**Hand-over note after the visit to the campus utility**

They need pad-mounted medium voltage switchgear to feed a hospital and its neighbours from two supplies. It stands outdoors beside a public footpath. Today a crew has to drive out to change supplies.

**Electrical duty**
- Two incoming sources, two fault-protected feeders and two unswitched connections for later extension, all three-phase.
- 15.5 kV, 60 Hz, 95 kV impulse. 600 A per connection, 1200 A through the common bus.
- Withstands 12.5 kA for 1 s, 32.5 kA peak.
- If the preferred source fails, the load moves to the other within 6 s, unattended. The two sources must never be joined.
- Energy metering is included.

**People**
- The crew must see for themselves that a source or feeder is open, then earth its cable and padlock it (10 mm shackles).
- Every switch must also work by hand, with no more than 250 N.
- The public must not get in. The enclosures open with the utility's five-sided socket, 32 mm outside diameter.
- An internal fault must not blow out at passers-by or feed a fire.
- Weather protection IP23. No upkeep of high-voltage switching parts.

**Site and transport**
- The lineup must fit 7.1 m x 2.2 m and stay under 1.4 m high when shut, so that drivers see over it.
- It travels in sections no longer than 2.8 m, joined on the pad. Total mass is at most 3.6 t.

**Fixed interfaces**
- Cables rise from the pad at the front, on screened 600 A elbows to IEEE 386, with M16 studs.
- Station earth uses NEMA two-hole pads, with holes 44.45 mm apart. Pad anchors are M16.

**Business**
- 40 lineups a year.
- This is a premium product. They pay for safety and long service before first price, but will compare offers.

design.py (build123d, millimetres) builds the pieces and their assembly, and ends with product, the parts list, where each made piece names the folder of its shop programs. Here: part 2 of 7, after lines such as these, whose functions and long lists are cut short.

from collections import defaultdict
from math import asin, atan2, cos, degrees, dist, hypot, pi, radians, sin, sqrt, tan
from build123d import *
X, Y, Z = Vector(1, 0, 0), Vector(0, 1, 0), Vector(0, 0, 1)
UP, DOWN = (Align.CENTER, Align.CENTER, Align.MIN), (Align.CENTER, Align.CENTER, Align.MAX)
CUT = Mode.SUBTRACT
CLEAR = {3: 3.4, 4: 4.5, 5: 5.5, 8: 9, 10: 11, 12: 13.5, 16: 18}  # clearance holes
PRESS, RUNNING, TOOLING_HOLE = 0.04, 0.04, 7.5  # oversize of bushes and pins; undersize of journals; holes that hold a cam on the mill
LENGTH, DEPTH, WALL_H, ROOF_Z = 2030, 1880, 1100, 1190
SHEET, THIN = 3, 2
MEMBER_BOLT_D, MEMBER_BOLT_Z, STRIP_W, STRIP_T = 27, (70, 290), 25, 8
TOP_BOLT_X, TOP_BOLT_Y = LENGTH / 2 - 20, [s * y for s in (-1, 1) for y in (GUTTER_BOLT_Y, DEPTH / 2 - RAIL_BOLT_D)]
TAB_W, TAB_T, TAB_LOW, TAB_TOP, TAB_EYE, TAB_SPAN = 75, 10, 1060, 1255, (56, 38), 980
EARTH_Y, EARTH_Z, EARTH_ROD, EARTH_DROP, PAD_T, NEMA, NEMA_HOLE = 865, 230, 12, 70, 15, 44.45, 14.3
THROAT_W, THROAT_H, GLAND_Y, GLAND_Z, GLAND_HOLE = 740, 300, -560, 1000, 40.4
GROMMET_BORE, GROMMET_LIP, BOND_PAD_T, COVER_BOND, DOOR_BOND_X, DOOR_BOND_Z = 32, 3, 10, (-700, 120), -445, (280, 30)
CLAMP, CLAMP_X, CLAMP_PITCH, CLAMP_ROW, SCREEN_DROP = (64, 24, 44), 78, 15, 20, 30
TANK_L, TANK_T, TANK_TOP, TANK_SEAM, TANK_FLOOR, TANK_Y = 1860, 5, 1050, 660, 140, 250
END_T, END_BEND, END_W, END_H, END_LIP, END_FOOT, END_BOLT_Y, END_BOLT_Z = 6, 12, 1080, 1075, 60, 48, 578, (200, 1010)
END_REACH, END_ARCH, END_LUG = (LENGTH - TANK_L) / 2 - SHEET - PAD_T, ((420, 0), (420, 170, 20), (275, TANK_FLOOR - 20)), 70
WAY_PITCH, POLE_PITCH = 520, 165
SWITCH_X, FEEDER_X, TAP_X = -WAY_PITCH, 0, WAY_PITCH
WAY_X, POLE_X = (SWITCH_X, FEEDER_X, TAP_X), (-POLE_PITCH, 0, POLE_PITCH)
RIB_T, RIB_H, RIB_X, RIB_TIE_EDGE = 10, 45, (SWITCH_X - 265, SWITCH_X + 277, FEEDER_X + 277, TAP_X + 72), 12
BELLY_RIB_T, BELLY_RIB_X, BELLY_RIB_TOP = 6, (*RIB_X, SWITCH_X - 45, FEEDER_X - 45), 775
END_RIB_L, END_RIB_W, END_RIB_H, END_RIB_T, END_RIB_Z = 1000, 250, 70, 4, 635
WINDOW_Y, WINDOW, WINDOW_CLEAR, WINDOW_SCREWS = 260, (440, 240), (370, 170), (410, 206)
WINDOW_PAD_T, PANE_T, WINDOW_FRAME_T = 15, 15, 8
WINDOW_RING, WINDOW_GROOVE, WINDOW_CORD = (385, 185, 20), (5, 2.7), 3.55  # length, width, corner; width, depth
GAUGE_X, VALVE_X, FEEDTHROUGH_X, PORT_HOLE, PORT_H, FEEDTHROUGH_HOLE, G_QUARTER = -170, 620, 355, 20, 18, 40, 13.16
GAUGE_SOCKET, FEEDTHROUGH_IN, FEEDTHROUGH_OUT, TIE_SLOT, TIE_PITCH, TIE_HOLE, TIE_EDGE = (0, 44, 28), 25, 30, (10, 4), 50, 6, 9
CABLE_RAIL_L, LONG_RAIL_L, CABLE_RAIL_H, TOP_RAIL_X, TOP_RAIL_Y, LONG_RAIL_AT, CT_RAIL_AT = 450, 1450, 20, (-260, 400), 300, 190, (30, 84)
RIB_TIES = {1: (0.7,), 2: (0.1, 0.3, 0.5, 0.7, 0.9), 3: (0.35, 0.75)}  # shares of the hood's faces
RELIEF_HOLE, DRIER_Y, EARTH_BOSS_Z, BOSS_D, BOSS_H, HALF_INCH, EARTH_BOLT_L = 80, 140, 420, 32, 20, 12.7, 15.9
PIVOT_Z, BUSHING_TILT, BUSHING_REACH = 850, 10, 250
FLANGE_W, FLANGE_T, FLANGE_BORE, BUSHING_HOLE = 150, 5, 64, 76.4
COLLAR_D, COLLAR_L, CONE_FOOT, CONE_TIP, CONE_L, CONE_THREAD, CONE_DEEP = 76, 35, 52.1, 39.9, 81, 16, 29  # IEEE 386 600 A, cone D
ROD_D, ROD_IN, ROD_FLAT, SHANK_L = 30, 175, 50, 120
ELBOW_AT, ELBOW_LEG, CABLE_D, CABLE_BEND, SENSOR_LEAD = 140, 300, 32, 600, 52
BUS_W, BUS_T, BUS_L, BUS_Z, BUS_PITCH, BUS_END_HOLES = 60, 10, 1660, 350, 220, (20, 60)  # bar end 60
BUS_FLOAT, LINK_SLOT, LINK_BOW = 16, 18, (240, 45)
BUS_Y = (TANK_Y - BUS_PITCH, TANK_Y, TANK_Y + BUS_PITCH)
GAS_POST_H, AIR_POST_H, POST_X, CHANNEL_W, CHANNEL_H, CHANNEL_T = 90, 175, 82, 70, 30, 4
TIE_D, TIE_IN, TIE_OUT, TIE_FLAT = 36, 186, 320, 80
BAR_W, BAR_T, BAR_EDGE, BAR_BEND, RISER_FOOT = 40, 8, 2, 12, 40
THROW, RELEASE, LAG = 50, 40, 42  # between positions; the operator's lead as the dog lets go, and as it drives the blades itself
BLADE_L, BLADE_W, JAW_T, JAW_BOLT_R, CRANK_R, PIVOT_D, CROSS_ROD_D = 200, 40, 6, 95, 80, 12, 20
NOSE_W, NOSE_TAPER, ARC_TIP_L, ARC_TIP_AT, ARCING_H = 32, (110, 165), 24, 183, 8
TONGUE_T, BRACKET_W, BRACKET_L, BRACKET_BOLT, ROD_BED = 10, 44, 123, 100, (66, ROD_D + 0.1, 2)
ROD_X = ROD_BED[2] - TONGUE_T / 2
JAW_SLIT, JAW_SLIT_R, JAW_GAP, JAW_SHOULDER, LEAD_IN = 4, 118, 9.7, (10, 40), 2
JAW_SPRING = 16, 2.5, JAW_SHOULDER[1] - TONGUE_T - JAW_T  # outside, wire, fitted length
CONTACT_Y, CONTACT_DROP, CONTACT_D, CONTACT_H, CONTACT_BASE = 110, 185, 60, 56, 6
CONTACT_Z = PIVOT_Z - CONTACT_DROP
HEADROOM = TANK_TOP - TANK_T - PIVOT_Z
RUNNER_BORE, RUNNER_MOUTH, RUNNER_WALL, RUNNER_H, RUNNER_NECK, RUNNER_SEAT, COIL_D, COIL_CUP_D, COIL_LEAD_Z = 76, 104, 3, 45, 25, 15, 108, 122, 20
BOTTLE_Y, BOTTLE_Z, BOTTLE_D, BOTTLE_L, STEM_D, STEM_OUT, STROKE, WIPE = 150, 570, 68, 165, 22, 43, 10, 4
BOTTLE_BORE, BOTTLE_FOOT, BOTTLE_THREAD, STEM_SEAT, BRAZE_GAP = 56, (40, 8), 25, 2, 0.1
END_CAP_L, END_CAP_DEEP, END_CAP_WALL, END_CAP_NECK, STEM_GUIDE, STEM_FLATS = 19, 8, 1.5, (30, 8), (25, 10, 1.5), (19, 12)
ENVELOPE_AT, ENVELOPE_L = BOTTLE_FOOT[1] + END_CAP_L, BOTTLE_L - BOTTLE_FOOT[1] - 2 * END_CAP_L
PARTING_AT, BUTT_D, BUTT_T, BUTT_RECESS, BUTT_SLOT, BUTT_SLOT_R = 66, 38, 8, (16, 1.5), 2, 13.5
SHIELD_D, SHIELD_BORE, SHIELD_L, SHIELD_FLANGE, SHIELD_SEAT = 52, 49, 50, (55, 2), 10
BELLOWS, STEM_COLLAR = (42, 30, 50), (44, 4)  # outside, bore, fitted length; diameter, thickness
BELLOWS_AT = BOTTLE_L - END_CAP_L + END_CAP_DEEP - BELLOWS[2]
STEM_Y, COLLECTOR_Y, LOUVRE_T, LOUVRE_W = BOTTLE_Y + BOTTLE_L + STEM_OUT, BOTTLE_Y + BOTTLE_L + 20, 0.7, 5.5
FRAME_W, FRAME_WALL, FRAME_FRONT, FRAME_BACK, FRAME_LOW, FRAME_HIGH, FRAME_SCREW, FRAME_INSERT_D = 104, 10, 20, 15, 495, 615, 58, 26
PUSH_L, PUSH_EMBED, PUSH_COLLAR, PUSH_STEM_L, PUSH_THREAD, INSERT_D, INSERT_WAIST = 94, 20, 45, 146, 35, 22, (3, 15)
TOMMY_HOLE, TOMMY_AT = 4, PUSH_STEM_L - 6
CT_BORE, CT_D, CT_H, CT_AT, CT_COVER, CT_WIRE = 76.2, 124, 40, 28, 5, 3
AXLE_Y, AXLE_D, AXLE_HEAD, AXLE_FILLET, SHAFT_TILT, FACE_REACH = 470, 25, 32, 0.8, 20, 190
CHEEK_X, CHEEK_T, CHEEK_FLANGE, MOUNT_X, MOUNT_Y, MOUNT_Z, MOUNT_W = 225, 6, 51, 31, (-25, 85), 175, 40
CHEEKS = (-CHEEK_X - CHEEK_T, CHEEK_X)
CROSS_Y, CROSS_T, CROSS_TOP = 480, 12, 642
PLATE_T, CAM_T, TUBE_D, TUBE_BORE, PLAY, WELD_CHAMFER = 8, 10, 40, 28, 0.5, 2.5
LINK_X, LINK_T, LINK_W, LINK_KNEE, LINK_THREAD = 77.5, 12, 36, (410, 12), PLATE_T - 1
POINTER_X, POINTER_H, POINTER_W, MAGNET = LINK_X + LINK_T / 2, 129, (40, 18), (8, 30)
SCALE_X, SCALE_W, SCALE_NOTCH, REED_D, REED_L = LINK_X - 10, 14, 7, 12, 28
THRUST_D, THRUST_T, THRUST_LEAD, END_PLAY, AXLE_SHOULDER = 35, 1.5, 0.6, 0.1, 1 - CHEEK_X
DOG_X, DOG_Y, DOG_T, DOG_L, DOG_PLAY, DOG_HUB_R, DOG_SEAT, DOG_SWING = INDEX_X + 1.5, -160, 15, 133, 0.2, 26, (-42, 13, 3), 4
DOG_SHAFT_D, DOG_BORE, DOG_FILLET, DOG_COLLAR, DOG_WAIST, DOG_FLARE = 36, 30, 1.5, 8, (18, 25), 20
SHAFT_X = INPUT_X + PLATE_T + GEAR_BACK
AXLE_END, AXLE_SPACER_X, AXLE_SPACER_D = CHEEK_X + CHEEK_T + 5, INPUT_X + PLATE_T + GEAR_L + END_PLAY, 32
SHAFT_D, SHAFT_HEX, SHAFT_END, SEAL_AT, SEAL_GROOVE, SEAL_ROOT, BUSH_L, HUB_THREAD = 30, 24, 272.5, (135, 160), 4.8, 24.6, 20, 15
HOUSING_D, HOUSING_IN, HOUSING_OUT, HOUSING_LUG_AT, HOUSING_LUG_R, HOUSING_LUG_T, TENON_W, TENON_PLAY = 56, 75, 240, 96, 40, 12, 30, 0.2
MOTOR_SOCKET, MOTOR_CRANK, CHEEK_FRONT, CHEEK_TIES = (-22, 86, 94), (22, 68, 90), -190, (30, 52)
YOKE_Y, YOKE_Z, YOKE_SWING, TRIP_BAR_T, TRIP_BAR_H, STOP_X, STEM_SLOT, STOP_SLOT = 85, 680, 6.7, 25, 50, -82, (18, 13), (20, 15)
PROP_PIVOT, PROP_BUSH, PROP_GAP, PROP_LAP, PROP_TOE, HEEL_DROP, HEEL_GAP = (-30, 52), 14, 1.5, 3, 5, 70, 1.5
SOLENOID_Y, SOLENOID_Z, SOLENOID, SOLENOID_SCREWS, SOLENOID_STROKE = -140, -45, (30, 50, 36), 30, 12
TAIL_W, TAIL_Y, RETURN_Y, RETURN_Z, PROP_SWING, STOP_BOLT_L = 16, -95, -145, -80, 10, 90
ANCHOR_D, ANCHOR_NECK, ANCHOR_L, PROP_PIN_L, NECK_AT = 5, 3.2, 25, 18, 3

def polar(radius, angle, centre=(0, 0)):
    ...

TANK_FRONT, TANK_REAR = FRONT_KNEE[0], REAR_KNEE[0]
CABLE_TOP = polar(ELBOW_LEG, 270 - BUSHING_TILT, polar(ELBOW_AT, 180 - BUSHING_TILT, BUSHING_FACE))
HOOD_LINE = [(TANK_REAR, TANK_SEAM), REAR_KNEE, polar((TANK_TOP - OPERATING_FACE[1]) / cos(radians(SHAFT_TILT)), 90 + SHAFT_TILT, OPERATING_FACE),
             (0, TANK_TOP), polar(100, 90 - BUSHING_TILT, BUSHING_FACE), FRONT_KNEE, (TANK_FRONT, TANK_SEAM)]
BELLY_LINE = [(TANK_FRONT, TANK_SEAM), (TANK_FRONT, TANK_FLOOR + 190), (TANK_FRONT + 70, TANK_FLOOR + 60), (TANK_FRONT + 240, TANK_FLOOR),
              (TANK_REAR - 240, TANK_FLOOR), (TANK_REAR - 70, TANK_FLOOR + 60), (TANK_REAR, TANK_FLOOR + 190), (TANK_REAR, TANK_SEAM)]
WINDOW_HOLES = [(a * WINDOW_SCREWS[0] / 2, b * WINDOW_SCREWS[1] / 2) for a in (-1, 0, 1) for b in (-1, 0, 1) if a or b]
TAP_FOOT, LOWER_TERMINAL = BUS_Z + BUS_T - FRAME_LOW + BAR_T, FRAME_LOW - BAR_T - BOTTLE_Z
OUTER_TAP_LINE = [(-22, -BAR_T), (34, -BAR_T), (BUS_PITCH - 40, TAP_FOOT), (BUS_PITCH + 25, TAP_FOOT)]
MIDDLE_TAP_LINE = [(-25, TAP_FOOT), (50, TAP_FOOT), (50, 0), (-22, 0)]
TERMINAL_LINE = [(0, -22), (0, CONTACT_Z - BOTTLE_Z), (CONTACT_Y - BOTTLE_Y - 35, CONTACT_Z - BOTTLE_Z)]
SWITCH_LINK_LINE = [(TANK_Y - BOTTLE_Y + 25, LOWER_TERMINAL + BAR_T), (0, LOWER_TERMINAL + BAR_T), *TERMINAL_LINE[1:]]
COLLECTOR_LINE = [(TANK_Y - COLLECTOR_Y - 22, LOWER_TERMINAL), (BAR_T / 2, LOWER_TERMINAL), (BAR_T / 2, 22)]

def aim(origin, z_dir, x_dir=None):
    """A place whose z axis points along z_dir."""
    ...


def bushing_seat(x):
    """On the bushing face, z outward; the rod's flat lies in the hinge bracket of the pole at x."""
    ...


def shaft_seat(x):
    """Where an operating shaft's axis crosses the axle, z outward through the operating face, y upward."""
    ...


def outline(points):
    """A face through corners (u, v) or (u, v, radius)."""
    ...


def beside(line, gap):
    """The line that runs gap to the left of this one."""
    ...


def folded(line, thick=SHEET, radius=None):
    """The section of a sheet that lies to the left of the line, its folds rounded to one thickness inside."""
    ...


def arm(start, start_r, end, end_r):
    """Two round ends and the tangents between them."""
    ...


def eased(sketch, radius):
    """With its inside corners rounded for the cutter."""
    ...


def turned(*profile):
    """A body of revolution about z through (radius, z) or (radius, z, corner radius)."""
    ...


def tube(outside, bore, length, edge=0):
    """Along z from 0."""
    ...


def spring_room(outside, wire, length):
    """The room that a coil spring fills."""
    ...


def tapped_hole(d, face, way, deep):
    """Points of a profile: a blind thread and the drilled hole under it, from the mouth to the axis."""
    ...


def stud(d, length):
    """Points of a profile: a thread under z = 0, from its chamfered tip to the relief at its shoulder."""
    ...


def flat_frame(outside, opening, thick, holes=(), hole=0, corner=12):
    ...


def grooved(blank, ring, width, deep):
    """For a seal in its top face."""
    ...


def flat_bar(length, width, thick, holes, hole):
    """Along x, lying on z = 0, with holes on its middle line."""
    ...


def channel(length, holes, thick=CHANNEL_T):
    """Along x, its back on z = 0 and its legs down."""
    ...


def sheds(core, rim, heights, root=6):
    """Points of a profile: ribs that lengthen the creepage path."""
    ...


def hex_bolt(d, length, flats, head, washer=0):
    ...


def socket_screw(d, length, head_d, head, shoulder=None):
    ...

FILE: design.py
def make_post_nut_strip():
    span = MEMBER_BOLT_Z[1] - MEMBER_BOLT_Z[0]
    return flat_bar(span + STRIP_W, STRIP_W, STRIP_T, (-span / 2, span / 2), 8)


def make_top_nut_strip():
    """Stiffens a wall's top flange from below, and takes the bolts of the rails and the roof support"""
    return flat_bar(2 * max(TOP_BOLT_Y) + STRIP_W, STRIP_W, STRIP_T, TOP_BOLT_Y, 8)


def make_earth_pad():
    return flat_bar(80, BAR_W, PAD_T, (-NEMA / 2, NEMA / 2), 12)


def make_earth_rod_bracket():
    """NEMA two-hole pad; the rod is brazed in below it"""
    with BuildPart() as bracket:
        with BuildSketch():
            add(outline([(-40, -BAR_W / 2, 4), (EARTH_DROP + 20, -BAR_W / 2, 4), (EARTH_DROP + 20, BAR_W / 2, 4), (-40, BAR_W / 2, 4)]))
            with Locations((-NEMA / 2, 0), (NEMA / 2, 0)):
                Circle(NEMA_HOLE / 2, mode=CUT)
            with Locations((EARTH_DROP, 0)):
                Circle(EARTH_ROD / 2 + 0.1, mode=CUT)
        extrude(amount=BAR_T)
    return bracket.part


def make_earth_rod():
    return tube(EARTH_ROD, 0, LENGTH - 2 * (SHEET + PAD_T))


def make_earth_clamp():
    """Slit, and drawn tight on the rod along x; four conductors enter from +y, each under its set screw"""
    with BuildPart() as clamp:
        with Locations((0, 0, CLAMP_ROW / 2)):
            Box(*CLAMP)
        with Locations(aim((0, 0, 0), X)):
            Hole(EARTH_ROD / 2)
        Box(CLAMP[0], 2, CLAMP[2], align=DOWN, mode=CUT)
        with Locations((0, 0, (CLAMP_ROW + CLAMP[2]) / 2)):
            with GridLocations(CLAMP_PITCH, 0, 4, 1):
                add(socket_screw(10, 2, 10, 5))
        with Locations(aim((0, 0, CLAMP_ROW), Y)):
            with GridLocations(CLAMP_PITCH, 0, 4, 1):
                Hole(5.5)
    return clamp.part


def make_bonding_pad():
    """Bare stainless, tapped for an earth wire"""
    return flat_bar(30, STRIP_W, BOND_PAD_T, [0], 5)


def grommet(grip, bore):
    """Its groove runs from z = 0"""
    root, lip = GLAND_HOLE / 2, GLAND_HOLE / 2 + GROMMET_LIP
    return turned((bore / 2, -GROMMET_LIP), (lip, -GROMMET_LIP, 2), (lip, 0), (root, 0), (root, grip), (lip, grip), (root, grip + GROMMET_LIP), (bore / 2, grip + GROMMET_LIP))


# ---------------------------------------------------------------- Tank


def make_tank_hood():
    with BuildPart() as hood:
        with BuildSketch(Plane.YZ):
            add(folded(HOOD_LINE, TANK_T, 8))
        extrude(amount=TANK_L / 2, both=True)
        with Locations(*(bushing_seat(way + pole) for way in WAY_X for pole in POLE_X)):
            Cylinder(BUSHING_HOLE / 2, 3 * TANK_T, mode=CUT)
        for x, d in ((SWITCH_X + SHAFT_X, HOUSING_D), (FEEDER_X + SHAFT_X, HOUSING_D), (GAUGE_X, PORT_HOLE), (VALVE_X, PORT_HOLE), (FEEDTHROUGH_X, FEEDTHROUGH_HOLE)):
            with Locations(shaft_seat(x) * Pos(0, 0, FACE_REACH)):
                Cylinder(d / 2 + 0.1, 3 * TANK_T, mode=CUT)
        with BuildSketch(Plane.XY.offset(TANK_TOP)):
            with Locations((SWITCH_X, WINDOW_Y), (FEEDER_X, WINDOW_Y)):
                RectangleRounded(*WINDOW_CLEAR, 12)
        extrude(amount=-TANK_T, mode=CUT)
    return hood.part


def make_tank_belly():
    with BuildPart() as belly:
        with BuildSketch(Plane.YZ):
            add(folded(BELLY_LINE, TANK_T, 8))
        extrude(amount=TANK_L / 2, both=True)
        with Locations((TAP_X, TANK_Y, TANK_FLOOR)):
            Cylinder(RELIEF_HOLE / 2, 3 * TANK_T, mode=CUT)
    return belly.part


def tank_rib(line, radius, thick=RIB_T):
    with BuildPart() as rib:
        with BuildSketch(Plane.YZ):
            add(folded(line, RIB_H, radius))
        extrude(amount=thick)
    return rib.part


def rib_ties(inward):
    """Where wires are tied to a hood rib's edge, from the operating face to the bushings: a place so far inside that edge, and the edge's direction."""
    line = [Vector(0, *p) for p in beside(HOOD_LINE, TANK_T + RIB_H)]
    edges = [(line[i] + (line[i + 1] - line[i]) * share, (line[i + 1] - line[i]).normalized()) for i, shares in RIB_TIES.items() for share in shares]
    return [(place + X.cross(along) * inward, along) for place, along in edges]


def make_hood_rib():
    with BuildPart() as rib:
        add(tank_rib(beside(HOOD_LINE, TANK_T), 10))
        with BuildSketch(*(Plane(place, x_dir=along, z_dir=X) for place, along in rib_ties(-RIB_TIE_EDGE))):
            Circle(RIB_T / 2)
        extrude(amount=RIB_T, mode=CUT)
    return rib.part


def make_belly_rib():
    """Welded round the outside once the tank is shut; it reaches over the seam and laps the hood's rib."""
    return tank_rib(beside([(TANK_FRONT, BELLY_RIB_TOP), *BELLY_LINE[1:-1], (TANK_REAR, BELLY_RIB_TOP)], -RIB_H), 8 + TANK_T, BELLY_RIB_T)


def make_end_rib():
    """A channel along x, its legs down; welded across an end plate, it makes a box beam against the gas's pressure."""
    half = END_RIB_W / 2
    with BuildPart() as rib:
        with BuildSketch(Plane.YZ):
            add(folded([(half, 0), (half, END_RIB_H), (-half, END_RIB_H), (-half, 0)], END_RIB_T))
        extrude(amount=END_RIB_L / 2, both=True)
    return rib.part


def cable_rail(length):
    """Along x, welded on edge; cable ties pass through its slots."""
    with BuildPart() as rail:
        with BuildSketch(Plane.XZ):
            add(outline([(-length / 2, 0), (length / 2, 0), (length / 2, CABLE_RAIL_H, 10), (-length / 2, CABLE_RAIL_H, 10)]))
            with Locations((0, CABLE_RAIL_H - TIE_EDGE)):
                with GridLocations(TIE_PITCH, 0, length // TIE_PITCH, 1):
                    SlotOverall(*TIE_SLOT, mode=CUT)
        extrude(amount=SHEET / 2, both=True)
    return rail.part


def make_cable_rail():
    return cable_rail(CABLE_RAIL_L)


def make_long_cable_rail():
    return cable_rail(LONG_RAIL_L)


def make_blind_end_plate():
    """Closes the tank on x = 0 and stands on the pad on two feet; four lugs reach out to the enclosure's wall."""
    half, lip = END_W / 2, END_REACH - END_T
    with BuildPart() as plate:
        with BuildSketch(Plane.XY.offset(END_T + END_BEND)):
            add(folded([(lip, half + END_LIP), (lip, half), (0, half), (0, -half), (lip, -half), (lip, -half - END_LIP)], END_T, END_BEND))
        extrude(amount=END_H - END_T - END_BEND)
        with BuildSketch(Plane.XZ):
            add(folded([(0, END_FOOT), (0, 0), (END_FOOT, 0)], END_T, END_BEND))
        extrude(amount=half - 30, both=True)
        with BuildSketch(Plane.YZ):
            with Locations((-TAB_SPAN / 2, END_H - 40), (TAB_SPAN / 2, END_H - 40)):
                Circle(16)  # for slings
            add(outline([*END_ARCH, *((-y, *rest) for y, *rest in END_ARCH[::-1])]))
        extrude(amount=END_FOOT, mode=CUT)
        with Locations((END_REACH, 0, sum(END_BOLT_Z) / 2)):
            Box(2 * (END_BEND + END_T + 1), 2 * END_W, END_BOLT_Z[1] - END_BOLT_Z[0] - 2 * END_LUG, mode=CUT)
        with Locations(*(aim((END_REACH, s * END_BOLT_Y, z), X) for s in (-1, 1) for z in END_BOLT_Z)):
            Hole(CLEAR[10] / 2)
    return plate.part


def make_tank_end_plate():
    """Opened for the three tie bushings."""
    with BuildPart() as plate:
        add(make_blind_end_plate())
        with BuildSketch(Plane.YZ):
            with Locations(*((y - TANK_Y, BUS_Z) for y in BUS_Y)):
                Circle(BUSHING_HOLE / 2)
        extrude(amount=END_T, mode=CUT)
    return plate.part


def make_earthing_bar():
    return flat_bar(2 * POLE_PITCH + CONTACT_D + 10, CONTACT_D + 10, HEADROOM - CONTACT_DROP, POLE_X, CLEAR[12])


def make_mechanism_pad():
    """One arm over each cheek; its origin lies over the axle."""
    (left, right), (front, rear) = ((low - MOUNT_W / 2, high + MOUNT_W / 2) for low, high in ([x + MOUNT_X for x in CHEEKS], MOUNT_Y))
    with BuildPart() as pad:
        with BuildSketch():
            add(outline([(left, front, 6), (left + MOUNT_W, front, 6), (left + MOUNT_W, MOUNT_Y[1], 12), (right - MOUNT_W, MOUNT_Y[1], 12),
                         (right - MOUNT_W, front, 6), (right, front, 6), (right, rear, 6), (left, rear, 6)]))
            with Locations(*((x + MOUNT_X, y) for x in CHEEKS for y in MOUNT_Y)):
                Circle(6, mode=CUT)
        extrude(amount=HEADROOM - MOUNT_Z)
    return pad.part


def window_pad_blank():
    return flat_frame(WINDOW, WINDOW_CLEAR, WINDOW_PAD_T, WINDOW_HOLES, 8)


def make_window_pad():
    """Welded gas-tight along both edges, so that its tapped holes don't pass the seal by."""
    return grooved(window_pad_blank(), WINDOW_RING, *WINDOW_GROOVE)


def make_window_seal():
    """An O-ring, as it lies in its groove."""
    with BuildPart() as ring:
        with BuildSketch(mode=Mode.PRIVATE) as groove:
            RectangleRounded(*WINDOW_RING)
        with BuildSketch(groove.wire() ^ 0):
            Circle(WINDOW_CORD / 2)
        sweep(path=groove.wire())
    return ring.part


def make_window_pane():
    return flat_frame(WINDOW, None, PANE_T, WINDOW_HOLES, CLEAR[8] + 1)


def make_window_frame():
    """The pointer is read against its cross bar: the notches are earthed and closed, and the eye, which takes a source's blade switch, is open."""
    with BuildPart() as frame:
        add(flat_frame(WINDOW, WINDOW_CLEAR, WINDOW_FRAME_T, WINDOW_HOLES, CLEAR[8]))
        with BuildSketch():
            with Locations((SCALE_X, 0)):
                Rectangle(SCALE_W, WINDOW_CLEAR[1])
            with Locations(*((SCALE_X + SCALE_W / 2, polar(CRANK_R, s * THROW)[1]) for s in (-1, 1))):
                Rectangle(SCALE_NOTCH, SCALE_NOTCH, rotation=45, mode=CUT)
            with Locations((POINTER_X, 0)):
                Circle(SCALE_W)
                Circle(REED_D / 2, mode=CUT)
        extrude(amount=WINDOW_FRAME_T)
    return frame.part


def make_blade_switch():
    """Its lock nut lies on z = 0. It feels the pointer's magnet through the pane, and closes only when the blades themselves stand open."""
    with BuildPart() as switch:
        add(hex_bolt(REED_D, WINDOW_FRAME_T - PLAY, 17, 4))
        Cylinder(REED_D / 2, REED_L, align=UP)
    return switch.part


def make_gas_port():
    return turned((G_QUARTER / 2, -TANK_T), (PORT_HOLE / 2, -TANK_T), (PORT_HOLE / 2, 0), (18, 0), (18, PORT_H - 1), (17, PORT_H), (G_QUARTER / 2, PORT_H))


def sealed_stud(flats, head):
    """G1/4 to ISO 1179-2: a captive ring in the shoulder seals on the port's face."""
    with BuildPart() as end:
        add(hex_bolt(G_QUARTER, 12, flats, head))
        for outside, bore in ((17.4, 16.8), (14, G_QUARTER)):
            add(tube(outside, bore, 1.2), mode=CUT)
    return end.part


def make_pressure_gauge():
    """Reads the gas's density; its contact comes out at an M12 socket on top."""
    with BuildPart() as gauge:
        add(sealed_stud(22, 12))
        add(turned((0, 12), (31, 12, 3), (31, 52.5), (28, 52.5), (28, 50), (0, 50)))
        with Locations(aim(GAUGE_SOCKET, Y)):
            Cylinder(6, 16, align=DOWN)
    return gauge.part


def make_fill_valve():
    with BuildPart() as valve:
        add(sealed_stud(24, 12))
        add(turned((0, 12), (10, 12), (10, 24), (15, 24), (15, 44, 2), (0, 44)))
    return valve.part


def make_feedthrough():
    """Solder cups on the gas side. Outside the cable is potted on, so that no plug can open a current transformer's circuit."""
    body = FEEDTHROUGH_HOLE / 2
    return turned((0, -FEEDTHROUGH_IN), (body, -FEEDTHROUGH_IN), (body, 0), (35, 0), (35, 4), (15, 4), (15, FEEDTHROUGH_OUT, 3), (0, FEEDTHROUGH_OUT))


def make_bursting_disc():
    bore = RELIEF_HOLE / 2
    return turned((0, 1), (bore / 2, 2), (bore, 6), (bore, 0), (bore + 15, 0), (bore + 15, 12), (bore, 12), (bore, 7), (bore / 2, 3), (0, 2))


def make_desiccant_can():
    return turned((0, 0), (65, 0), (65, 2), (55, 2), (55, 50, 4), (0, 50))


def make_earth_boss():
    """Tapped 1/2-13."""
    return turned((HALF_INCH / 2, 0), (BOSS_D / 2, 0), (BOSS_D / 2, BOSS_H - 1), (BOSS_D / 2 - 1, BOSS_H), (HALF_INCH / 2, BOSS_H))


# ---------------------------------------------------------------- Bushings and bus


def bushing_flange(pitch):
    """For three bushings along x; the resin is keyed through its holes."""
    return flat_frame((2 * pitch + FLANGE_W, FLANGE_W), None, FLANGE_T, [(n * pitch, 0) for n in (-1, 0, 1)], FLANGE_BORE, 50)


def make_bushing_flange():
    return bushing_flange(POLE_PITCH)


def make_tie_flange():
    return bushing_flange(BUS_PITCH)


def flange_groove():
    return (COLLAR_D / 2, 0), (FLANGE_BORE / 2, 0), (FLANGE_BORE / 2, FLANGE_T), (COLLAR_D / 2, FLANGE_T)


def make_cable_bushing():
    """IEEE 386 600 A deadbreak face, cone D."""
    return turned((ROD_D / 2, -SHANK_L), (24, -SHANK_L, 4), (COLLAR_D / 2, -55), *flange_groove(), (COLLAR_D / 2, COLLAR_L), (CONE_FOOT / 2, COLLAR_L),
                  (CONE_TIP / 2, COLLAR_L + CONE_L), (ROD_D / 2, COLLAR_L + CONE_L))


def make_bushing_rod():
    tip = COLLAR_L + CONE_L
    with BuildPart() as rod:
        add(turned((0, -ROD_IN), (ROD_D / 2, -ROD_IN, 3), (ROD_D / 2, tip), *tapped_hole(CONE_THREAD, tip, -1, CONE_DEEP)))
        with Locations((ROD_D / 2, 0, -ROD_IN)):
            Box(ROD_D, ROD_D, ROD_FLAT, align=UP, mode=CUT)
        with Locations(aim((0, 0, BRACKET_BOLT - BUSHING_REACH), X)):
            Hole(6)
    return rod.part


def make_tie_bushing():
    return turned((TIE_D / 2, TIE_FLAT + 10 - TIE_IN), (27, TIE_FLAT + 10 - TIE_IN, 4), (COLLAR_D / 2, -30), *flange_groove(), (COLLAR_D / 2, 90),
                  *sheds(60, 106, range(115, 216, 25)), (28, TIE_OUT - TIE_FLAT - 10), (TIE_D / 2, TIE_OUT - TIE_FLAT - 10))


def make_tie_rod():
    with BuildPart() as rod:
        add(turned((0, -TIE_IN), (TIE_D / 2, -TIE_IN, 3), (TIE_D / 2, TIE_OUT, 3), (0, TIE_OUT)))
        with Locations((TIE_D / 2, 0, -TIE_IN), (TIE_D / 2, 0, TIE_OUT)):
            Box(TIE_D, TIE_D, 2 * TIE_FLAT + 4, mode=CUT)
        with Locations(*(aim((0, 0, z), X) for d in BUS_END_HOLES for z in (d - TIE_IN, TIE_OUT - d))):
            Hole(6)
    return rod.part


def make_cable_elbow():
    """Screened 600 A connector with its stud and cap, as it sits on a bushing at x = 0, and its cable down to the duct in the pad."""
    tip, seat = COLLAR_L + CONE_L, bushing_seat(-ROD_X)
    knee = polar(140, 270 - BUSHING_TILT, CABLE_TOP)
    with BuildPart() as elbow:
        with BuildLine():
            FilletPolyline((0, knee[0], 0), (0, *knee), (0, *CABLE_TOP), radius=CABLE_BEND)
        with BuildSketch():
            with Locations((0, knee[0])):
                Circle(CABLE_D / 2)
        sweep()
        with Locations(seat * aim((0, 0, ELBOW_AT), -Y)):
            add(turned((0, 22), (32, 22), (36, 60), (36, 220), (25, 260), (25, ELBOW_LEG + 1), (0, ELBOW_LEG + 1)))
        with Locations(seat):
            add(turned((CONE_FOOT / 2, COLLAR_L), (40, COLLAR_L), (40, 250), (34, 250), (34, 262), (42, 262), (42, 285), (28, 335), (12, 340), (12, 365), (0, 365),
                       (0, tip - 24), (CONE_THREAD / 2, tip - 24), (CONE_THREAD / 2, tip), (CONE_TIP / 2, tip)))
    return elbow.part


def make_sensing_elbow():
    """A source's elbow, with a voltage divider in its body and a current sensor round its leg, above the screen's earth; both come out on one lead."""
    with BuildPart() as elbow:
        add(make_cable_elbow())
        with Locations(bushing_seat(-ROD_X) * aim((0, 0, ELBOW_AT), -Y)):
            add(turned((0, 170), (52, 170, 6), (52, 210, 6), (0, 210)))
            add(turned((0, -SENSOR_LEAD), (12, -SENSOR_LEAD, 4), (12, -30), (0, -30)))
    return elbow.part


def bus_ends(length):
    return [s * (length / 2 - d) for s in (-1, 1) for d in BUS_END_HOLES]


def rounded_bar(length, holes, end_hole=CLEAR[12]):
    with BuildPart() as bar:
        add(flat_bar(length, BUS_W, BUS_T, holes, CLEAR[12]))
        fillet(bar.edges().filter_by(Axis.X), BAR_EDGE)
        with Locations(*((x, 0) for x in bus_ends(length))):
            Hole(end_hole / 2)
    return bar.part


def make_bus_bar():
    """Punched for every pole, so that one bar serves each phase; its end holes are wide, to take up the tank's length."""
    return rounded_bar(BUS_L, [POST_X, *(way + pole for way in (SWITCH_X, FEEDER_X, TAP_X + RISER_FOOT) for pole in POLE_X)], BUS_FLOAT)


def make_bus_rail():
    return channel(TANK_L, (POST_X, *bus_ends(BUS_L)[::2]), SHEET)


def post_insulator(height, core, rim):
    return turned((6, 0), (core / 2, 0), *sheds(core, rim, range(20, height - 10, 25)), (core / 2, height), (6, height), (6, height - 22), (0, height - 22), (0, 22), (6, 22))


def make_gas_post_insulator():
    return post_insulator(GAS_POST_H, 44, 58)


def bent_bar(line, holes):
    """Round-edged copper bar, bent to the left of a line in y and z; holes are (place, direction, size)."""
    middle = [Vector(0, *p) for p in beside(line, BAR_T / 2)]
    with BuildPart() as bar:
        with BuildLine():
            FilletPolyline(*middle, radius=BAR_BEND)
        with BuildSketch(Plane(middle[0], x_dir=X, z_dir=middle[1] - middle[0])):
            RectangleRounded(BAR_W, BAR_T, BAR_EDGE)
        sweep()
        for place, along, size in holes:
            with Locations(aim((0, *place), along)):
                Cylinder(CLEAR[size] / 2, 2 * BAR_T, mode=CUT)
    return bar.part


def make_outer_tap():
    """From a pole's lower terminal to the rear bus or, turned half round, the front one."""
    return bent_bar(OUTER_TAP_LINE, [((0, 0), Z, 10), ((BUS_PITCH, TAP_FOOT), Z, 12)])


def make_middle_tap():
    return bent_bar(MIDDLE_TAP_LINE, [((0, 0), Z, 10), ((0, TAP_FOOT), Z, 12)])


def riser(bus_y):
    """The bus tap way: straight from a bushing's rod to its bus."""
    top = BUS_Z + BUS_T
    on_rod = [polar(r, 180 - BUSHING_TILT, (0, PIVOT_Z)) for r in (BRACKET_L, BRACKET_BOLT, 20)]
    with BuildPart() as bar:
        with BuildSketch(Plane.YZ):
            add(folded(beside([on_rod[0], on_rod[-1], (bus_y, top + 130), (bus_y, top + 30)], -BAR_W / 2), BAR_W, 15))
            with Locations(on_rod[1]):
                Circle(CLEAR[12] / 2, mode=CUT)
        extrude(amount=BAR_T)
        with BuildSketch(Plane.XZ.offset(-bus_y)):
            add(folded([(0, top + 40), (0, top), (RISER_FOOT + 25, top)], BAR_T, BAR_BEND))
        extrude(amount=BAR_W / 2, both=True)
        with Locations((RISER_FOOT - ROD_X, bus_y, top)):
            Hole(CLEAR[12] / 2)
    return bar.part


def make_front_riser():
    return riser(BUS_Y[0])


def make_middle_riser():
    return riser(BUS_Y[1])


def make_rear_riser():
    return riser(BUS_Y[2])


def ct_layer(outer, inner=None):
    """What lies between two depths under the skin of the current transformer."""
    wide = (CT_D - CT_BORE) / 2
    with BuildPart() as ring:
        with BuildSketch(Plane.XZ):
            with Locations(((CT_D + CT_BORE) / 4, 0)):
                Rectangle(wide - 2 * outer, CT_H - 2 * outer)
                if inner:
                    Rectangle(wide - 2 * inner, CT_H - 2 * inner, mode=CUT)
        revolve(axis=Axis.Z)
    return ring.part


def make_ct_core():
    return ct_layer(CT_COVER + CT_WIRE)


def with_lead_hole(layer):
    with BuildPart() as ring:
        add(layer)
        with Locations(aim((0, (CT_D + CT_BORE) / 4, 0), Y)):
            Cylinder(2.5, CT_H, align=UP, mode=CUT)
    return ring.part


def make_ct_winding():
    return with_lead_hole(ct_layer(CT_COVER, CT_COVER + CT_WIRE))


def make_ct_resin():
    return with_lead_hole(ct_layer(0, CT_COVER))


# ---------------------------------------------------------------- Poles


def bracket_blank():
    half = BRACKET_W / 2
    with BuildPart() as bracket:
        with BuildSketch(Plane.YZ):
            add(outline([(0, -half), (0, half), (-BRACKET_L, half, 5), (-BRACKET_L, -half, 5)]))
            Circle(half)
            Circle(PIVOT_D / 2, mode=CUT)
            with Locations((-BRACKET_BOLT, 0)):
                Circle(CLEAR[12] / 2, mode=CUT)
        extrude(amount=TONGUE_T / 2, both=True)
    return bracket.part


def make_hinge_bracket():
    """Carries the blade's pivot; it runs along -y to the bushing's rod, whose flat is bolted into its bed, so that it cannot turn."""
    with BuildPart() as bracket:
        add(bracket_blank())
        with BuildSketch(Plane.YZ.offset(ROD_X)):
            with Locations((-BRACKET_BOLT, 0)):
                RectangleRounded(*ROD_BED[:2], 9)
        extrude(amount=-ROD_BED[2], mode=CUT)
    return bracket.part


def blade_jaw(hole):
    """One of a blade's two jaws, along +y when open, with the drive arm upward. A slit parts its tip into two fingers, which share the current.
    Tip and hinge run in PFPE contact grease."""
    half = [(0, BLADE_W / 2), (NOSE_TAPER[0], BLADE_W / 2), (NOSE_TAPER[1], NOSE_W / 2), (BLADE_L, NOSE_W / 2, 5)]
    with BuildPart() as jaw:
        with BuildSketch(Plane.YZ) as face:
            add(outline([*half, *((u, -v, *corner) for u, v, *corner in half[::-1])]))
            Circle(BLADE_W / 2)
            add(arm((0, 0), BLADE_W / 2 - 1, (0, CRANK_R), 17))
            fillet(face.vertices().sort_by_distance((BLADE_W / 2, BLADE_W / 2))[0], 15)
            add(arm((JAW_SLIT_R, 0), JAW_SLIT / 2, (BLADE_L + BLADE_W, 0), JAW_SLIT / 2), mode=CUT)
            for place, d in (((0, 0), PIVOT_D + 0.1), ((JAW_BOLT_R, 0), hole), ((0, CRANK_R), CROSS_ROD_D + 0.1)):
                with Locations(place):
                    Circle(d / 2, mode=CUT)
        extrude(amount=JAW_T)
    return jaw.part


def make_blade_jaw():
    """The jaw spring bears on it."""
    return blade_jaw(CLEAR[JAW_SHOULDER[0]])


def make_tapped_jaw():
    """The jaw screw's shoulder is seated on its inner face."""
    return blade_jaw(8)


def make_arcing_tip():
    """Tungsten-copper, brazed under a jaw's nose: it meets the fixed side first and leaves it last, so that no arc roots on the silvered fingers."""
    half = ARC_TIP_L / 2
    with BuildPart() as tip:
        with BuildSketch(Plane.YZ):
            add(outline([(-half, 0), (-half, -ARCING_H, 4), (half, -ARCING_H, 4), (half, 0)]))
        extrude(amount=JAW_T)
    return tip.part


def make_jaw_spring():
    """Presses the jaws together with 280 N: 150 N at the tip, 130 N at the hinge."""
    return spring_room(*JAW_SPRING)


def make_jaw_spacer():
    """Keeps the open jaws apart; on a contact they lift off it."""
    return tube(JAW_SPRING[0], JAW_SHOULDER[0] + 0.2, JAW_GAP)


def make_pivot_pin():
    """Its grooved middle third is tight in the bracket."""
    with BuildPart() as pin:
        add(tube(PIVOT_D, 0, 3 * TONGUE_T, 0.6))
        with Locations((0, 0, TONGUE_T)):
            Cylinder((PIVOT_D + PRESS) / 2, TONGUE_T, align=UP)
    return pin.part


def make_cross_rod():
    return tube(CROSS_ROD_D, 0, 2 * POLE_PITCH + 30, 0.5)


def drive_link(fin=()):
    """Bowed over the drive spring."""
    with BuildSketch() as bar:
        with BuildLine():
            FilletPolyline((0, 0), LINK_KNEE, (AXLE_Y, 0), radius=100)
            offset(amount=LINK_W / 2)
        make_face()
        if fin:
            add(outline(fin))
    with BuildPart() as link:
        with BuildSketch(Plane.YZ):
            add(eased(bar.sketch, 10) if fin else bar.sketch)
            for y, d in ((0, CROSS_ROD_D), (AXLE_Y, PIVOT_D)):
                with Locations((y, 0)):
                    Circle(d / 2 + 0.05, mode=CUT)
        extrude(amount=LINK_T)
    return link.part


def make_drive_link():
    return drive_link()


def make_pointer_link():
    """The right-hand link. Its fin travels under the window with the blades, and shows where they truly stand; a source's carries a magnet."""
    foot, top = (width / 2 for width in POINTER_W)
    with BuildPart() as link:
        add(drive_link([(WINDOW_Y - foot, 0), (WINDOW_Y + foot, 0), (WINDOW_Y + top, POINTER_H, 3), (WINDOW_Y - top, POINTER_H, 3)]))
        with Locations((LINK_T / 2, WINDOW_Y, POINTER_H)):
            Hole(MAGNET[0] / 2 + 0.05, MAGNET[1])
    return link.part


def with_lead_in(blank, thick):
    """Its top is bevelled at 30 degrees on both sides, where the jaws strike it."""
    top = blank.bounding_box().max.Z
    with BuildPart() as contact:
        add(blank)
        with BuildSketch(Plane.XZ):
            add(outline([(thick / 2 - LEAD_IN, top), (thick / 2, top - LEAD_IN * sqrt(3)), (thick / 2, top)]))
            mirror(about=Plane.YZ)
        extrude(amount=RUNNER_MOUTH, both=True, mode=CUT)
    return contact.part


def contact_tab():
    """The tab's section; both edges are tapered to lead the jaws on."""
    half = [(TONGUE_T / 2 - 1.5, -CONTACT_D / 2 - 1), (TONGUE_T / 2, 3 - CONTACT_D / 2), (TONGUE_T / 2, CONTACT_D / 2 - 3), (TONGUE_T / 2 - 1.5, CONTACT_D / 2 + 1)]
    return outline([*half, *((-x, -y) for x, y in half)])


def make_fixed_contact():
    """A tab on a round foot, brazed in by its spigot with the tab set in the blade's plane; hung from the tank's top it is the earth contact."""
    spigot = (CLEAR[12] - BRAZE_GAP) / 2
    with BuildPart() as contact:
        add(turned((0, -BAR_T), (spigot - 1, -BAR_T), (spigot, 1 - BAR_T), (spigot, 0), (CONTACT_D / 2, 0), (CONTACT_D / 2, CONTACT_H, 3), (0, CONTACT_H)))
        with BuildSketch(Plane.XY.offset(CONTACT_BASE)):
            Circle(CONTACT_D)
            add(contact_tab(), mode=CUT)
        extrude(amount=CONTACT_H, mode=CUT)
    return with_lead_in(contact.part, TONGUE_T)


def make_arc_runner():
    bore, mouth = RUNNER_BORE / 2, RUNNER_MOUTH / 2
    return turned((bore, 0), (bore + RUNNER_WALL, 0), (bore + RUNNER_WALL, RUNNER_NECK), (mouth + RUNNER_WALL, RUNNER_H - 2), (mouth + RUNNER_WALL, RUNNER_H, 1), (mouth, RUNNER_H), (bore, RUNNER_NECK + 1))


def arcing_bar(length):
    """Tungsten-copper. It is thinner than the fixed contact, so that shut jaws bear on that alone."""
    with BuildPart() as bar:
        with BuildSketch():
            SlotOverall(length, JAW_GAP, rotation=90)
        extrude(amount=ARCING_H)
        chamfer(bar.edges().group_by(Axis.Z)[-1], LEAD_IN, LEAD_IN * sqrt(3), reference=bar.faces().sort_by(Axis.Z)[-1])
    return bar.part


def make_arcing_cap():
    """Brazed along the top of a feeder's fixed contact; it takes the strike as the blade closes."""
    return arcing_bar(CONTACT_D)


def make_shunt_contact():
    """Bridges the runner's rim in the plane of a source's fixed contact."""
    return arcing_bar(RUNNER_MOUTH + TONGUE_T)


def make_arc_coil():
    """Copper strip and film. The strip's start is brazed across its whole width to the runner's neck."""
    return tube(COIL_D - 1.2, RUNNER_BORE + 2 * RUNNER_WALL + BRAZE_GAP, RUNNER_NECK - 1)


def coil_cup_blank():
    bore, pilot, rim = CONTACT_D / 2 + 0.1, RUNNER_BORE / 2 - 0.1, RUNNER_NECK
    return turned((bore, -RUNNER_SEAT), (COIL_CUP_D / 2, -RUNNER_SEAT), (COIL_CUP_D / 2, rim), (COIL_D / 2, rim), (COIL_D / 2, 0), (pilot, 0), (pilot, 3), (bore, 3))


def make_coil_cup():
    """Centres the runner on the fixed contact, insulates it from the terminal and takes the coil's bursting force; the outer lead leaves by its notch."""
    with BuildPart() as cup:
        add(coil_cup_blank())
        with Locations((0, -COIL_D / 2, COIL_LEAD_Z - 6)):
            Box(12, COIL_CUP_D - COIL_D + 2, RUNNER_NECK, align=UP, mode=CUT)
    return cup.part


def make_upper_terminal():
    """Its origin is the bottle's fixed face; it carries the fixed contact."""
    return bent_bar(TERMINAL_LINE, [((0, 0), Y, 10), ((CONTACT_Y - BOTTLE_Y, CONTACT_Z - BOTTLE_Z), Z, 12)])


def make_switch_link():
    """In a load switch's pole, which has no bottle, it runs unbroken from the lower terminal to the fixed contact."""
    return bent_bar(SWITCH_LINK_LINE, [((TANK_Y - BOTTLE_Y, LOWER_TERMINAL), Z, 10), ((0, 0), Y, 10), ((CONTACT_Y - BOTTLE_Y, CONTACT_Z - BOTTLE_Z), Z, 12)])

def make_current_collector():
    """From the moving stem, its origin, to the lower terminal; a contact ring in its groove takes the current over."""
    with BuildPart() as collector:
        add(bent_bar(COLLECTOR_LINE, [((TANK_Y - COLLECTOR_Y, LOWER_TERMINAL), Z, 10)]))
        with Locations(aim((0, 0, 0), Y)):
            Cylinder(STEM_D / 2 + 0.25, BAR_T, mode=CUT)
            Cylinder(STEM_D / 2 + LOUVRE_T, LOUVRE_W + 0.2, mode=CUT)
    return collector.part


def make_contact_ring():
    with BuildPart() as ring:
        with BuildSketch():
            Circle(STEM_D / 2 + LOUVRE_T)
            Circle(STEM_D / 2, mode=CUT)
            Rectangle(STEM_D, 4, align=(Align.MIN, Align.CENTER), mode=CUT)
        extrude(amount=LOUVRE_W / 2, both=True)
    return ring.part


def insert_skin():
    """Points of a profile: the waisted outside of what is cast into a pole frame."""
    r = FRAME_INSERT_D / 2
    half = [(r, 0), (r, 3), (r - 2, 7, 3)]
    return [*half, *((x, FRAME_FRONT - z, *corner) for x, z, *corner in half[::-1])]


def make_frame_nut():
    """The bars of a joint are clamped on its face, so that no resin lies under the bolt's force."""
    return turned((5, 0), *insert_skin(), (5, FRAME_FRONT))


def make_frame_sleeve():
    """Takes the force of a bottle's bolt through the frame's wall."""
    return turned((CLEAR[10] / 2, 0), *insert_skin(), (CLEAR[10] / 2, FRAME_FRONT))


def frame_seats():
    """The faces of the upper and the lower joint, z into the resin."""
    return aim((0, -BAR_T, 0), -Y), Pos(0, TANK_Y - BOTTLE_Y, FRAME_LOW - BOTTLE_Z)


def make_pole_frame():
    """An open epoxy cradle; its origin is the bottle's fixed face."""
    front, back, low, high = -BAR_T - FRAME_FRONT, CROSS_Y - BOTTLE_Y, FRAME_LOW - BOTTLE_Z, FRAME_HIGH - BOTTLE_Z
    ear, inside = FRAME_SCREW + 12, FRAME_W - 2 * FRAME_WALL
    with BuildPart() as frame:
        with BuildSketch(Plane.YZ):
            add(outline([(front, -35, 10), (60, low, 20), (back, low), (back, ear), (back - 30, ear, 10), (back - 90, high, 20), (front, high, 10)]))
        extrude(amount=FRAME_W / 2, both=True)
        with BuildSketch():
            with Locations((0, (back - FRAME_BACK - BAR_T) / 2)):
                RectangleRounded(inside, back - FRAME_BACK + BAR_T, 8)
        extrude(amount=-low, both=True, mode=CUT)
        with BuildSketch(Plane.YZ):
            with Locations((BOTTLE_L / 2, 0), (STEM_Y - BOTTLE_Y + 22, 0)):
                SlotOverall(115, 44)
        extrude(amount=FRAME_W, both=True, mode=CUT)
        with Locations(frame_seats()[1]):
            Box(inside, 56, FRAME_FRONT, align=UP)
        with Locations(*frame_seats()):
            add(turned((0, 0), *insert_skin(), (0, FRAME_FRONT)), mode=CUT)
        with Locations(aim((0, back, FRAME_SCREW), Y), aim((0, back, -FRAME_SCREW), Y)):
            Cylinder(CLEAR[10] / 2, 2 * FRAME_FRONT, mode=CUT)
        with Locations(aim((0, back, 0), Y)):
            Cylinder(24, 2 * FRAME_BACK, mode=CUT)
    return frame.part


def envelope(stock=0):
    """Stock is left for grinding on the ends and in the shield's seat."""
    skin, bore, seat, ledge = BOTTLE_D / 2, BOTTLE_BORE / 2, (SHIELD_D + BRAZE_GAP) / 2 - stock, PARTING_AT - ENVELOPE_AT
    return turned((bore, -stock), (skin, -stock), (skin, ENVELOPE_L + stock), (bore, ENVELOPE_L + stock), (bore, ledge), (seat, ledge), (seat, ledge - SHIELD_SEAT), (bore, ledge - SHIELD_SEAT))


def make_bottle_envelope():
    """Alumina tube; the rib inside carries the vapour shield, insulated from both ends."""
    return envelope()


def end_cap(bore):
    """A thin cup whose flange is brazed to the envelope; its neck runs from z = 0."""
    (neck, neck_l), floor = END_CAP_NECK, END_CAP_L - END_CAP_DEEP
    cup, flange = BOTTLE_BORE / 2 + END_CAP_WALL, END_CAP_L - END_CAP_WALL
    return turned((bore / 2, 0), (neck / 2 - 1, 0), (neck / 2, 1), (neck / 2, neck_l, 1), (cup, neck_l, 3), (cup, flange, 1), (BOTTLE_D / 2, flange), (BOTTLE_D / 2, END_CAP_L),
                  (BOTTLE_BORE / 2, END_CAP_L), (BOTTLE_BORE / 2, floor, 1), (bore / 2, floor))


def make_bottle_end_cap():
    """Brazed round the fixed stem."""
    return end_cap(STEM_D + BRAZE_GAP)


def make_bellows_end_cap():
    """Stands clear of the moving stem in the furnace; the stem guide is pressed in afterwards."""
    return end_cap(STEM_GUIDE[0])


def make_stem_guide():
    """Its flange lies on z = 0."""
    (outside, length, flange), bore = STEM_GUIDE, STEM_D / 2 + 0.05
    return turned((bore, -length), ((outside + PRESS) / 2, -length), ((outside + PRESS) / 2, 0), (END_CAP_NECK[0] / 2, 0), (END_CAP_NECK[0] / 2, flange), (bore, flange))


def make_vapour_shield():
    """Catches the arc's metal before it reaches the ceramic; its flange rests on z = 0."""
    skin, bore, half, (flange, thick) = SHIELD_D / 2, SHIELD_BORE / 2, SHIELD_L / 2, SHIELD_FLANGE
    return turned((bore, -half), (skin, -half, 1), (skin, 0), (flange / 2, 0), (flange / 2, thick), (skin, thick), (skin, half, 1), (bore, half))


def make_fixed_stem():
    (foot, thick), end = BOTTLE_FOOT, PARTING_AT - BUTT_T + STEM_SEAT
    return turned(*tapped_hole(10, 0, 1, BOTTLE_THREAD)[::-1], (foot / 2, 0, 1), (foot / 2, thick), (STEM_D / 2, thick), (STEM_D / 2, end - 0.5), (STEM_D / 2 - 0.5, end), (0, end))


def moving_stem_blank():
    r, start, end, (collar, thick) = STEM_D / 2, PARTING_AT + BUTT_T - STEM_SEAT, BOTTLE_L + STEM_OUT, STEM_COLLAR
    return turned((0, start), (r - 0.5, start), (r, start + 0.5), (r, BELLOWS_AT - thick, 2), (collar / 2, BELLOWS_AT - thick, 3), (collar / 2, BELLOWS_AT), (r, BELLOWS_AT, 1),
                  (r, end - 2), (r - 1, end), *tapped_hole(10, end, -1, BOTTLE_THREAD))


def make_moving_stem():
    """The bellows is brazed behind its collar, out of the arc's sight. A spanner holds its flats while the push rod is screwed in."""
    with BuildPart() as stem:
        add(moving_stem_blank())
        with Locations((0, 0, BOTTLE_L + STEM_OUT)):
            with GridLocations(STEM_FLATS[0] + STEM_D, 0, 2, 1):
                Box(STEM_D, STEM_D, STEM_FLATS[1], align=DOWN, mode=CUT)
    return stem.part


def with_arc_slots(disc):
    """Four slanted slots bend the current's path, so that its own field drives the arc round the rim."""
    with BuildPart() as contact:
        add(disc)
        with BuildSketch() as petals:
            Circle(BUTT_D / 2)
            with PolarLocations(BUTT_SLOT_R, 4):
                with Locations((0, BUTT_D / 4)):
                    SlotCenterToCenter(BUTT_D / 2, BUTT_SLOT, rotation=90, mode=CUT)
            fillet([tip for tip in petals.vertices() if min(abs(tip.X), abs(tip.Y)) > BUTT_SLOT], 1)
        extrude(amount=2 * BUTT_T, both=True, mode=Mode.INTERSECT)
    return contact.part


def make_bottle_contact():
    """Its face is z = 0; the stem is brazed into its back."""
    (recess, deep), seat = BUTT_RECESS, (STEM_D + BRAZE_GAP) / 2
    return with_arc_slots(turned((0, deep), (recess / 2, deep), (recess / 2, 0), (BUTT_D / 2, 0, 2), (BUTT_D / 2, BUTT_T, 1), (seat, BUTT_T), (seat, BUTT_T - STEM_SEAT), (0, BUTT_T - STEM_SEAT)))


def make_bottle_bellows():
    return tube(*BELLOWS)


def insert_root(face, way):
    """Points of a profile: the waisted end of an insert, from the resin's face inward."""
    r, (first, last) = INSERT_D / 2, INSERT_WAIST
    return [(x, face + way * z, *corner) for x, z, *corner in ((r, 0), (r, first), (r - 2, first + 4, 3), (r - 2, last - 4, 3), (r, last), (r, PUSH_EMBED - 3), (r - 3, PUSH_EMBED), (0, PUSH_EMBED))]


def make_push_rod_insulator():
    return turned(*insert_root(0, 1)[::-1], (17, 0), *sheds(34, 46, range(17, PUSH_L - 10, 20), 4), (17, PUSH_L), *insert_root(PUSH_L, -1))


def make_push_rod_stud():
    return turned(*stud(10, PUSH_EMBED), *insert_root(0, 1))


def make_push_rod_stem():
    """Its collar seats the contact spring; the nut on its end takes the opening pull. A tommy bar holds it while the nut is set, so that the bellows isn't twisted."""
    with BuildPart() as stem:
        add(turned(*insert_root(0, -1)[::-1], (6, 0), (6, PUSH_COLLAR - 5), (14, PUSH_COLLAR - 5), (14, PUSH_COLLAR), (6, PUSH_COLLAR), (6, PUSH_STEM_L - 1), (5, PUSH_STEM_L), (0, PUSH_STEM_L)))
        with Locations(aim((0, 0, TOMMY_AT), X)):
            Hole(TOMMY_HOLE / 2)
    return stem.part


# ---------------------------------------------------------------- Snap mechanism, drawn in the open position


def cheek_plate(axle_hole, dog_hole):
    top, low, rear = MOUNT_Z, FRAME_LOW - PIVOT_Z, MOUNT_Y[1] + 25
    with BuildPart() as cheek:
        with BuildSketch(Plane.YZ):
            add(outline([(MOUNT_Y[0] - 25, top - 30), (CHEEK_FRONT, 70, 20), (CHEEK_FRONT, -90, 20), (-15, -220, 20), (-15, low, 8), (50, low, 8), (rear, -150, 20), (rear, top - 30)]))
            Circle(axle_hole / 2, mode=CUT)
            with Locations((DOG_Y, 0)):
                Circle(dog_hole / 2, mode=CUT)
        extrude(amount=CHEEK_T)
        with BuildSketch(Plane.XZ.offset(-rear)):
            add(folded([(CHEEK_FLANGE, top), (0, top), (0, top - 30)], CHEEK_T, CHEEK_T + 2))
        extrude(amount=rear - MOUNT_Y[0] + 25)
        with Locations(*((MOUNT_X, y, top) for y in MOUNT_Y)):
            Hole(CLEAR[12] / 2)
    return cheek.part


def make_cheek():
    """The left one. Both shafts go in through it; on a feeder it carries the prop and the solenoid."""
    with BuildPart() as cheek:
        add(cheek_plate(AXLE_HEAD, DOG_SHAFT_D))
        with BuildSketch(Plane.YZ):
            for d, places in ((10, [PROP_PIVOT]), (ANCHOR_D, [(RETURN_Y, RETURN_Z)]), (CLEAR[4], [(SOLENOID_Y + s * SOLENOID_SCREWS / 2, SOLENOID_Z) for s in (-1, 1)])):
                with Locations(*places):
                    Circle(d / 2)
            with Locations(*((CHEEK_FRONT + TIE_EDGE, z) for z in CHEEK_TIES)):
                SlotOverall(2 * TIE_HOLE, TIE_HOLE, rotation=90)
        extrude(amount=CHEEK_T, mode=CUT)
    return cheek.part


def make_gear_cheek():
    """The right one. Both shafts are located from it, and its notch takes the housing lug's tenon."""
    with BuildPart() as cheek:
        add(cheek_plate(AXLE_D, DOG_BORE))
        with BuildSketch(Plane.YZ):
            with PolarLocations(HOUSING_LUG_AT - 2, 1, SHAFT_TILT):
                Rectangle(2 * TENON_W, TENON_W + TENON_PLAY, align=(Align.MIN, Align.CENTER))
        extrude(amount=CHEEK_T, mode=CUT)
    return cheek.part


def make_cross_plate():
    """Ties the cheeks and carries the three pole frames; its origin is on the middle pole's axis."""
    with BuildPart() as plate:
        with BuildSketch(Plane.XZ):
            with Locations((0, (CROSS_TOP + FRAME_LOW) / 2 - BOTTLE_Z)):
                Rectangle(2 * CHEEK_X, CROSS_TOP - FRAME_LOW)
            with Locations(*((x, 0) for x in POLE_X)):
                Circle(17, mode=CUT)
            with Locations((STOP_X, 0), *((x, s * FRAME_SCREW) for x in POLE_X for s in (-1, 1))):
                Circle(5, mode=CUT)
        extrude(amount=-CROSS_T)
    return plate.part


def axle_blank(stock=0):
    """Stock is left on both diameters for grinding."""
    r, head, end, edge = (AXLE_D - RUNNING) / 2 + stock, (AXLE_HEAD - RUNNING) / 2 + stock, CHEEK_X + CHEEK_T, 1 + stock
    return turned((0, -AXLE_END), (head - edge, -AXLE_END), (head, edge - AXLE_END), (head, AXLE_SHOULDER - PLAY - stock), (head - PLAY - stock, AXLE_SHOULDER),
                  (r, AXLE_SHOULDER, AXLE_FILLET - stock), (r, end - edge), (r - edge, end), *tapped_hole(8, end, -1, HUB_THREAD))


def make_axle():
    """Hardened and tempered. The gear's thrust passes along the stack to its shoulder, and through the screw in its other end to the gear cheek."""
    return axle_blank()
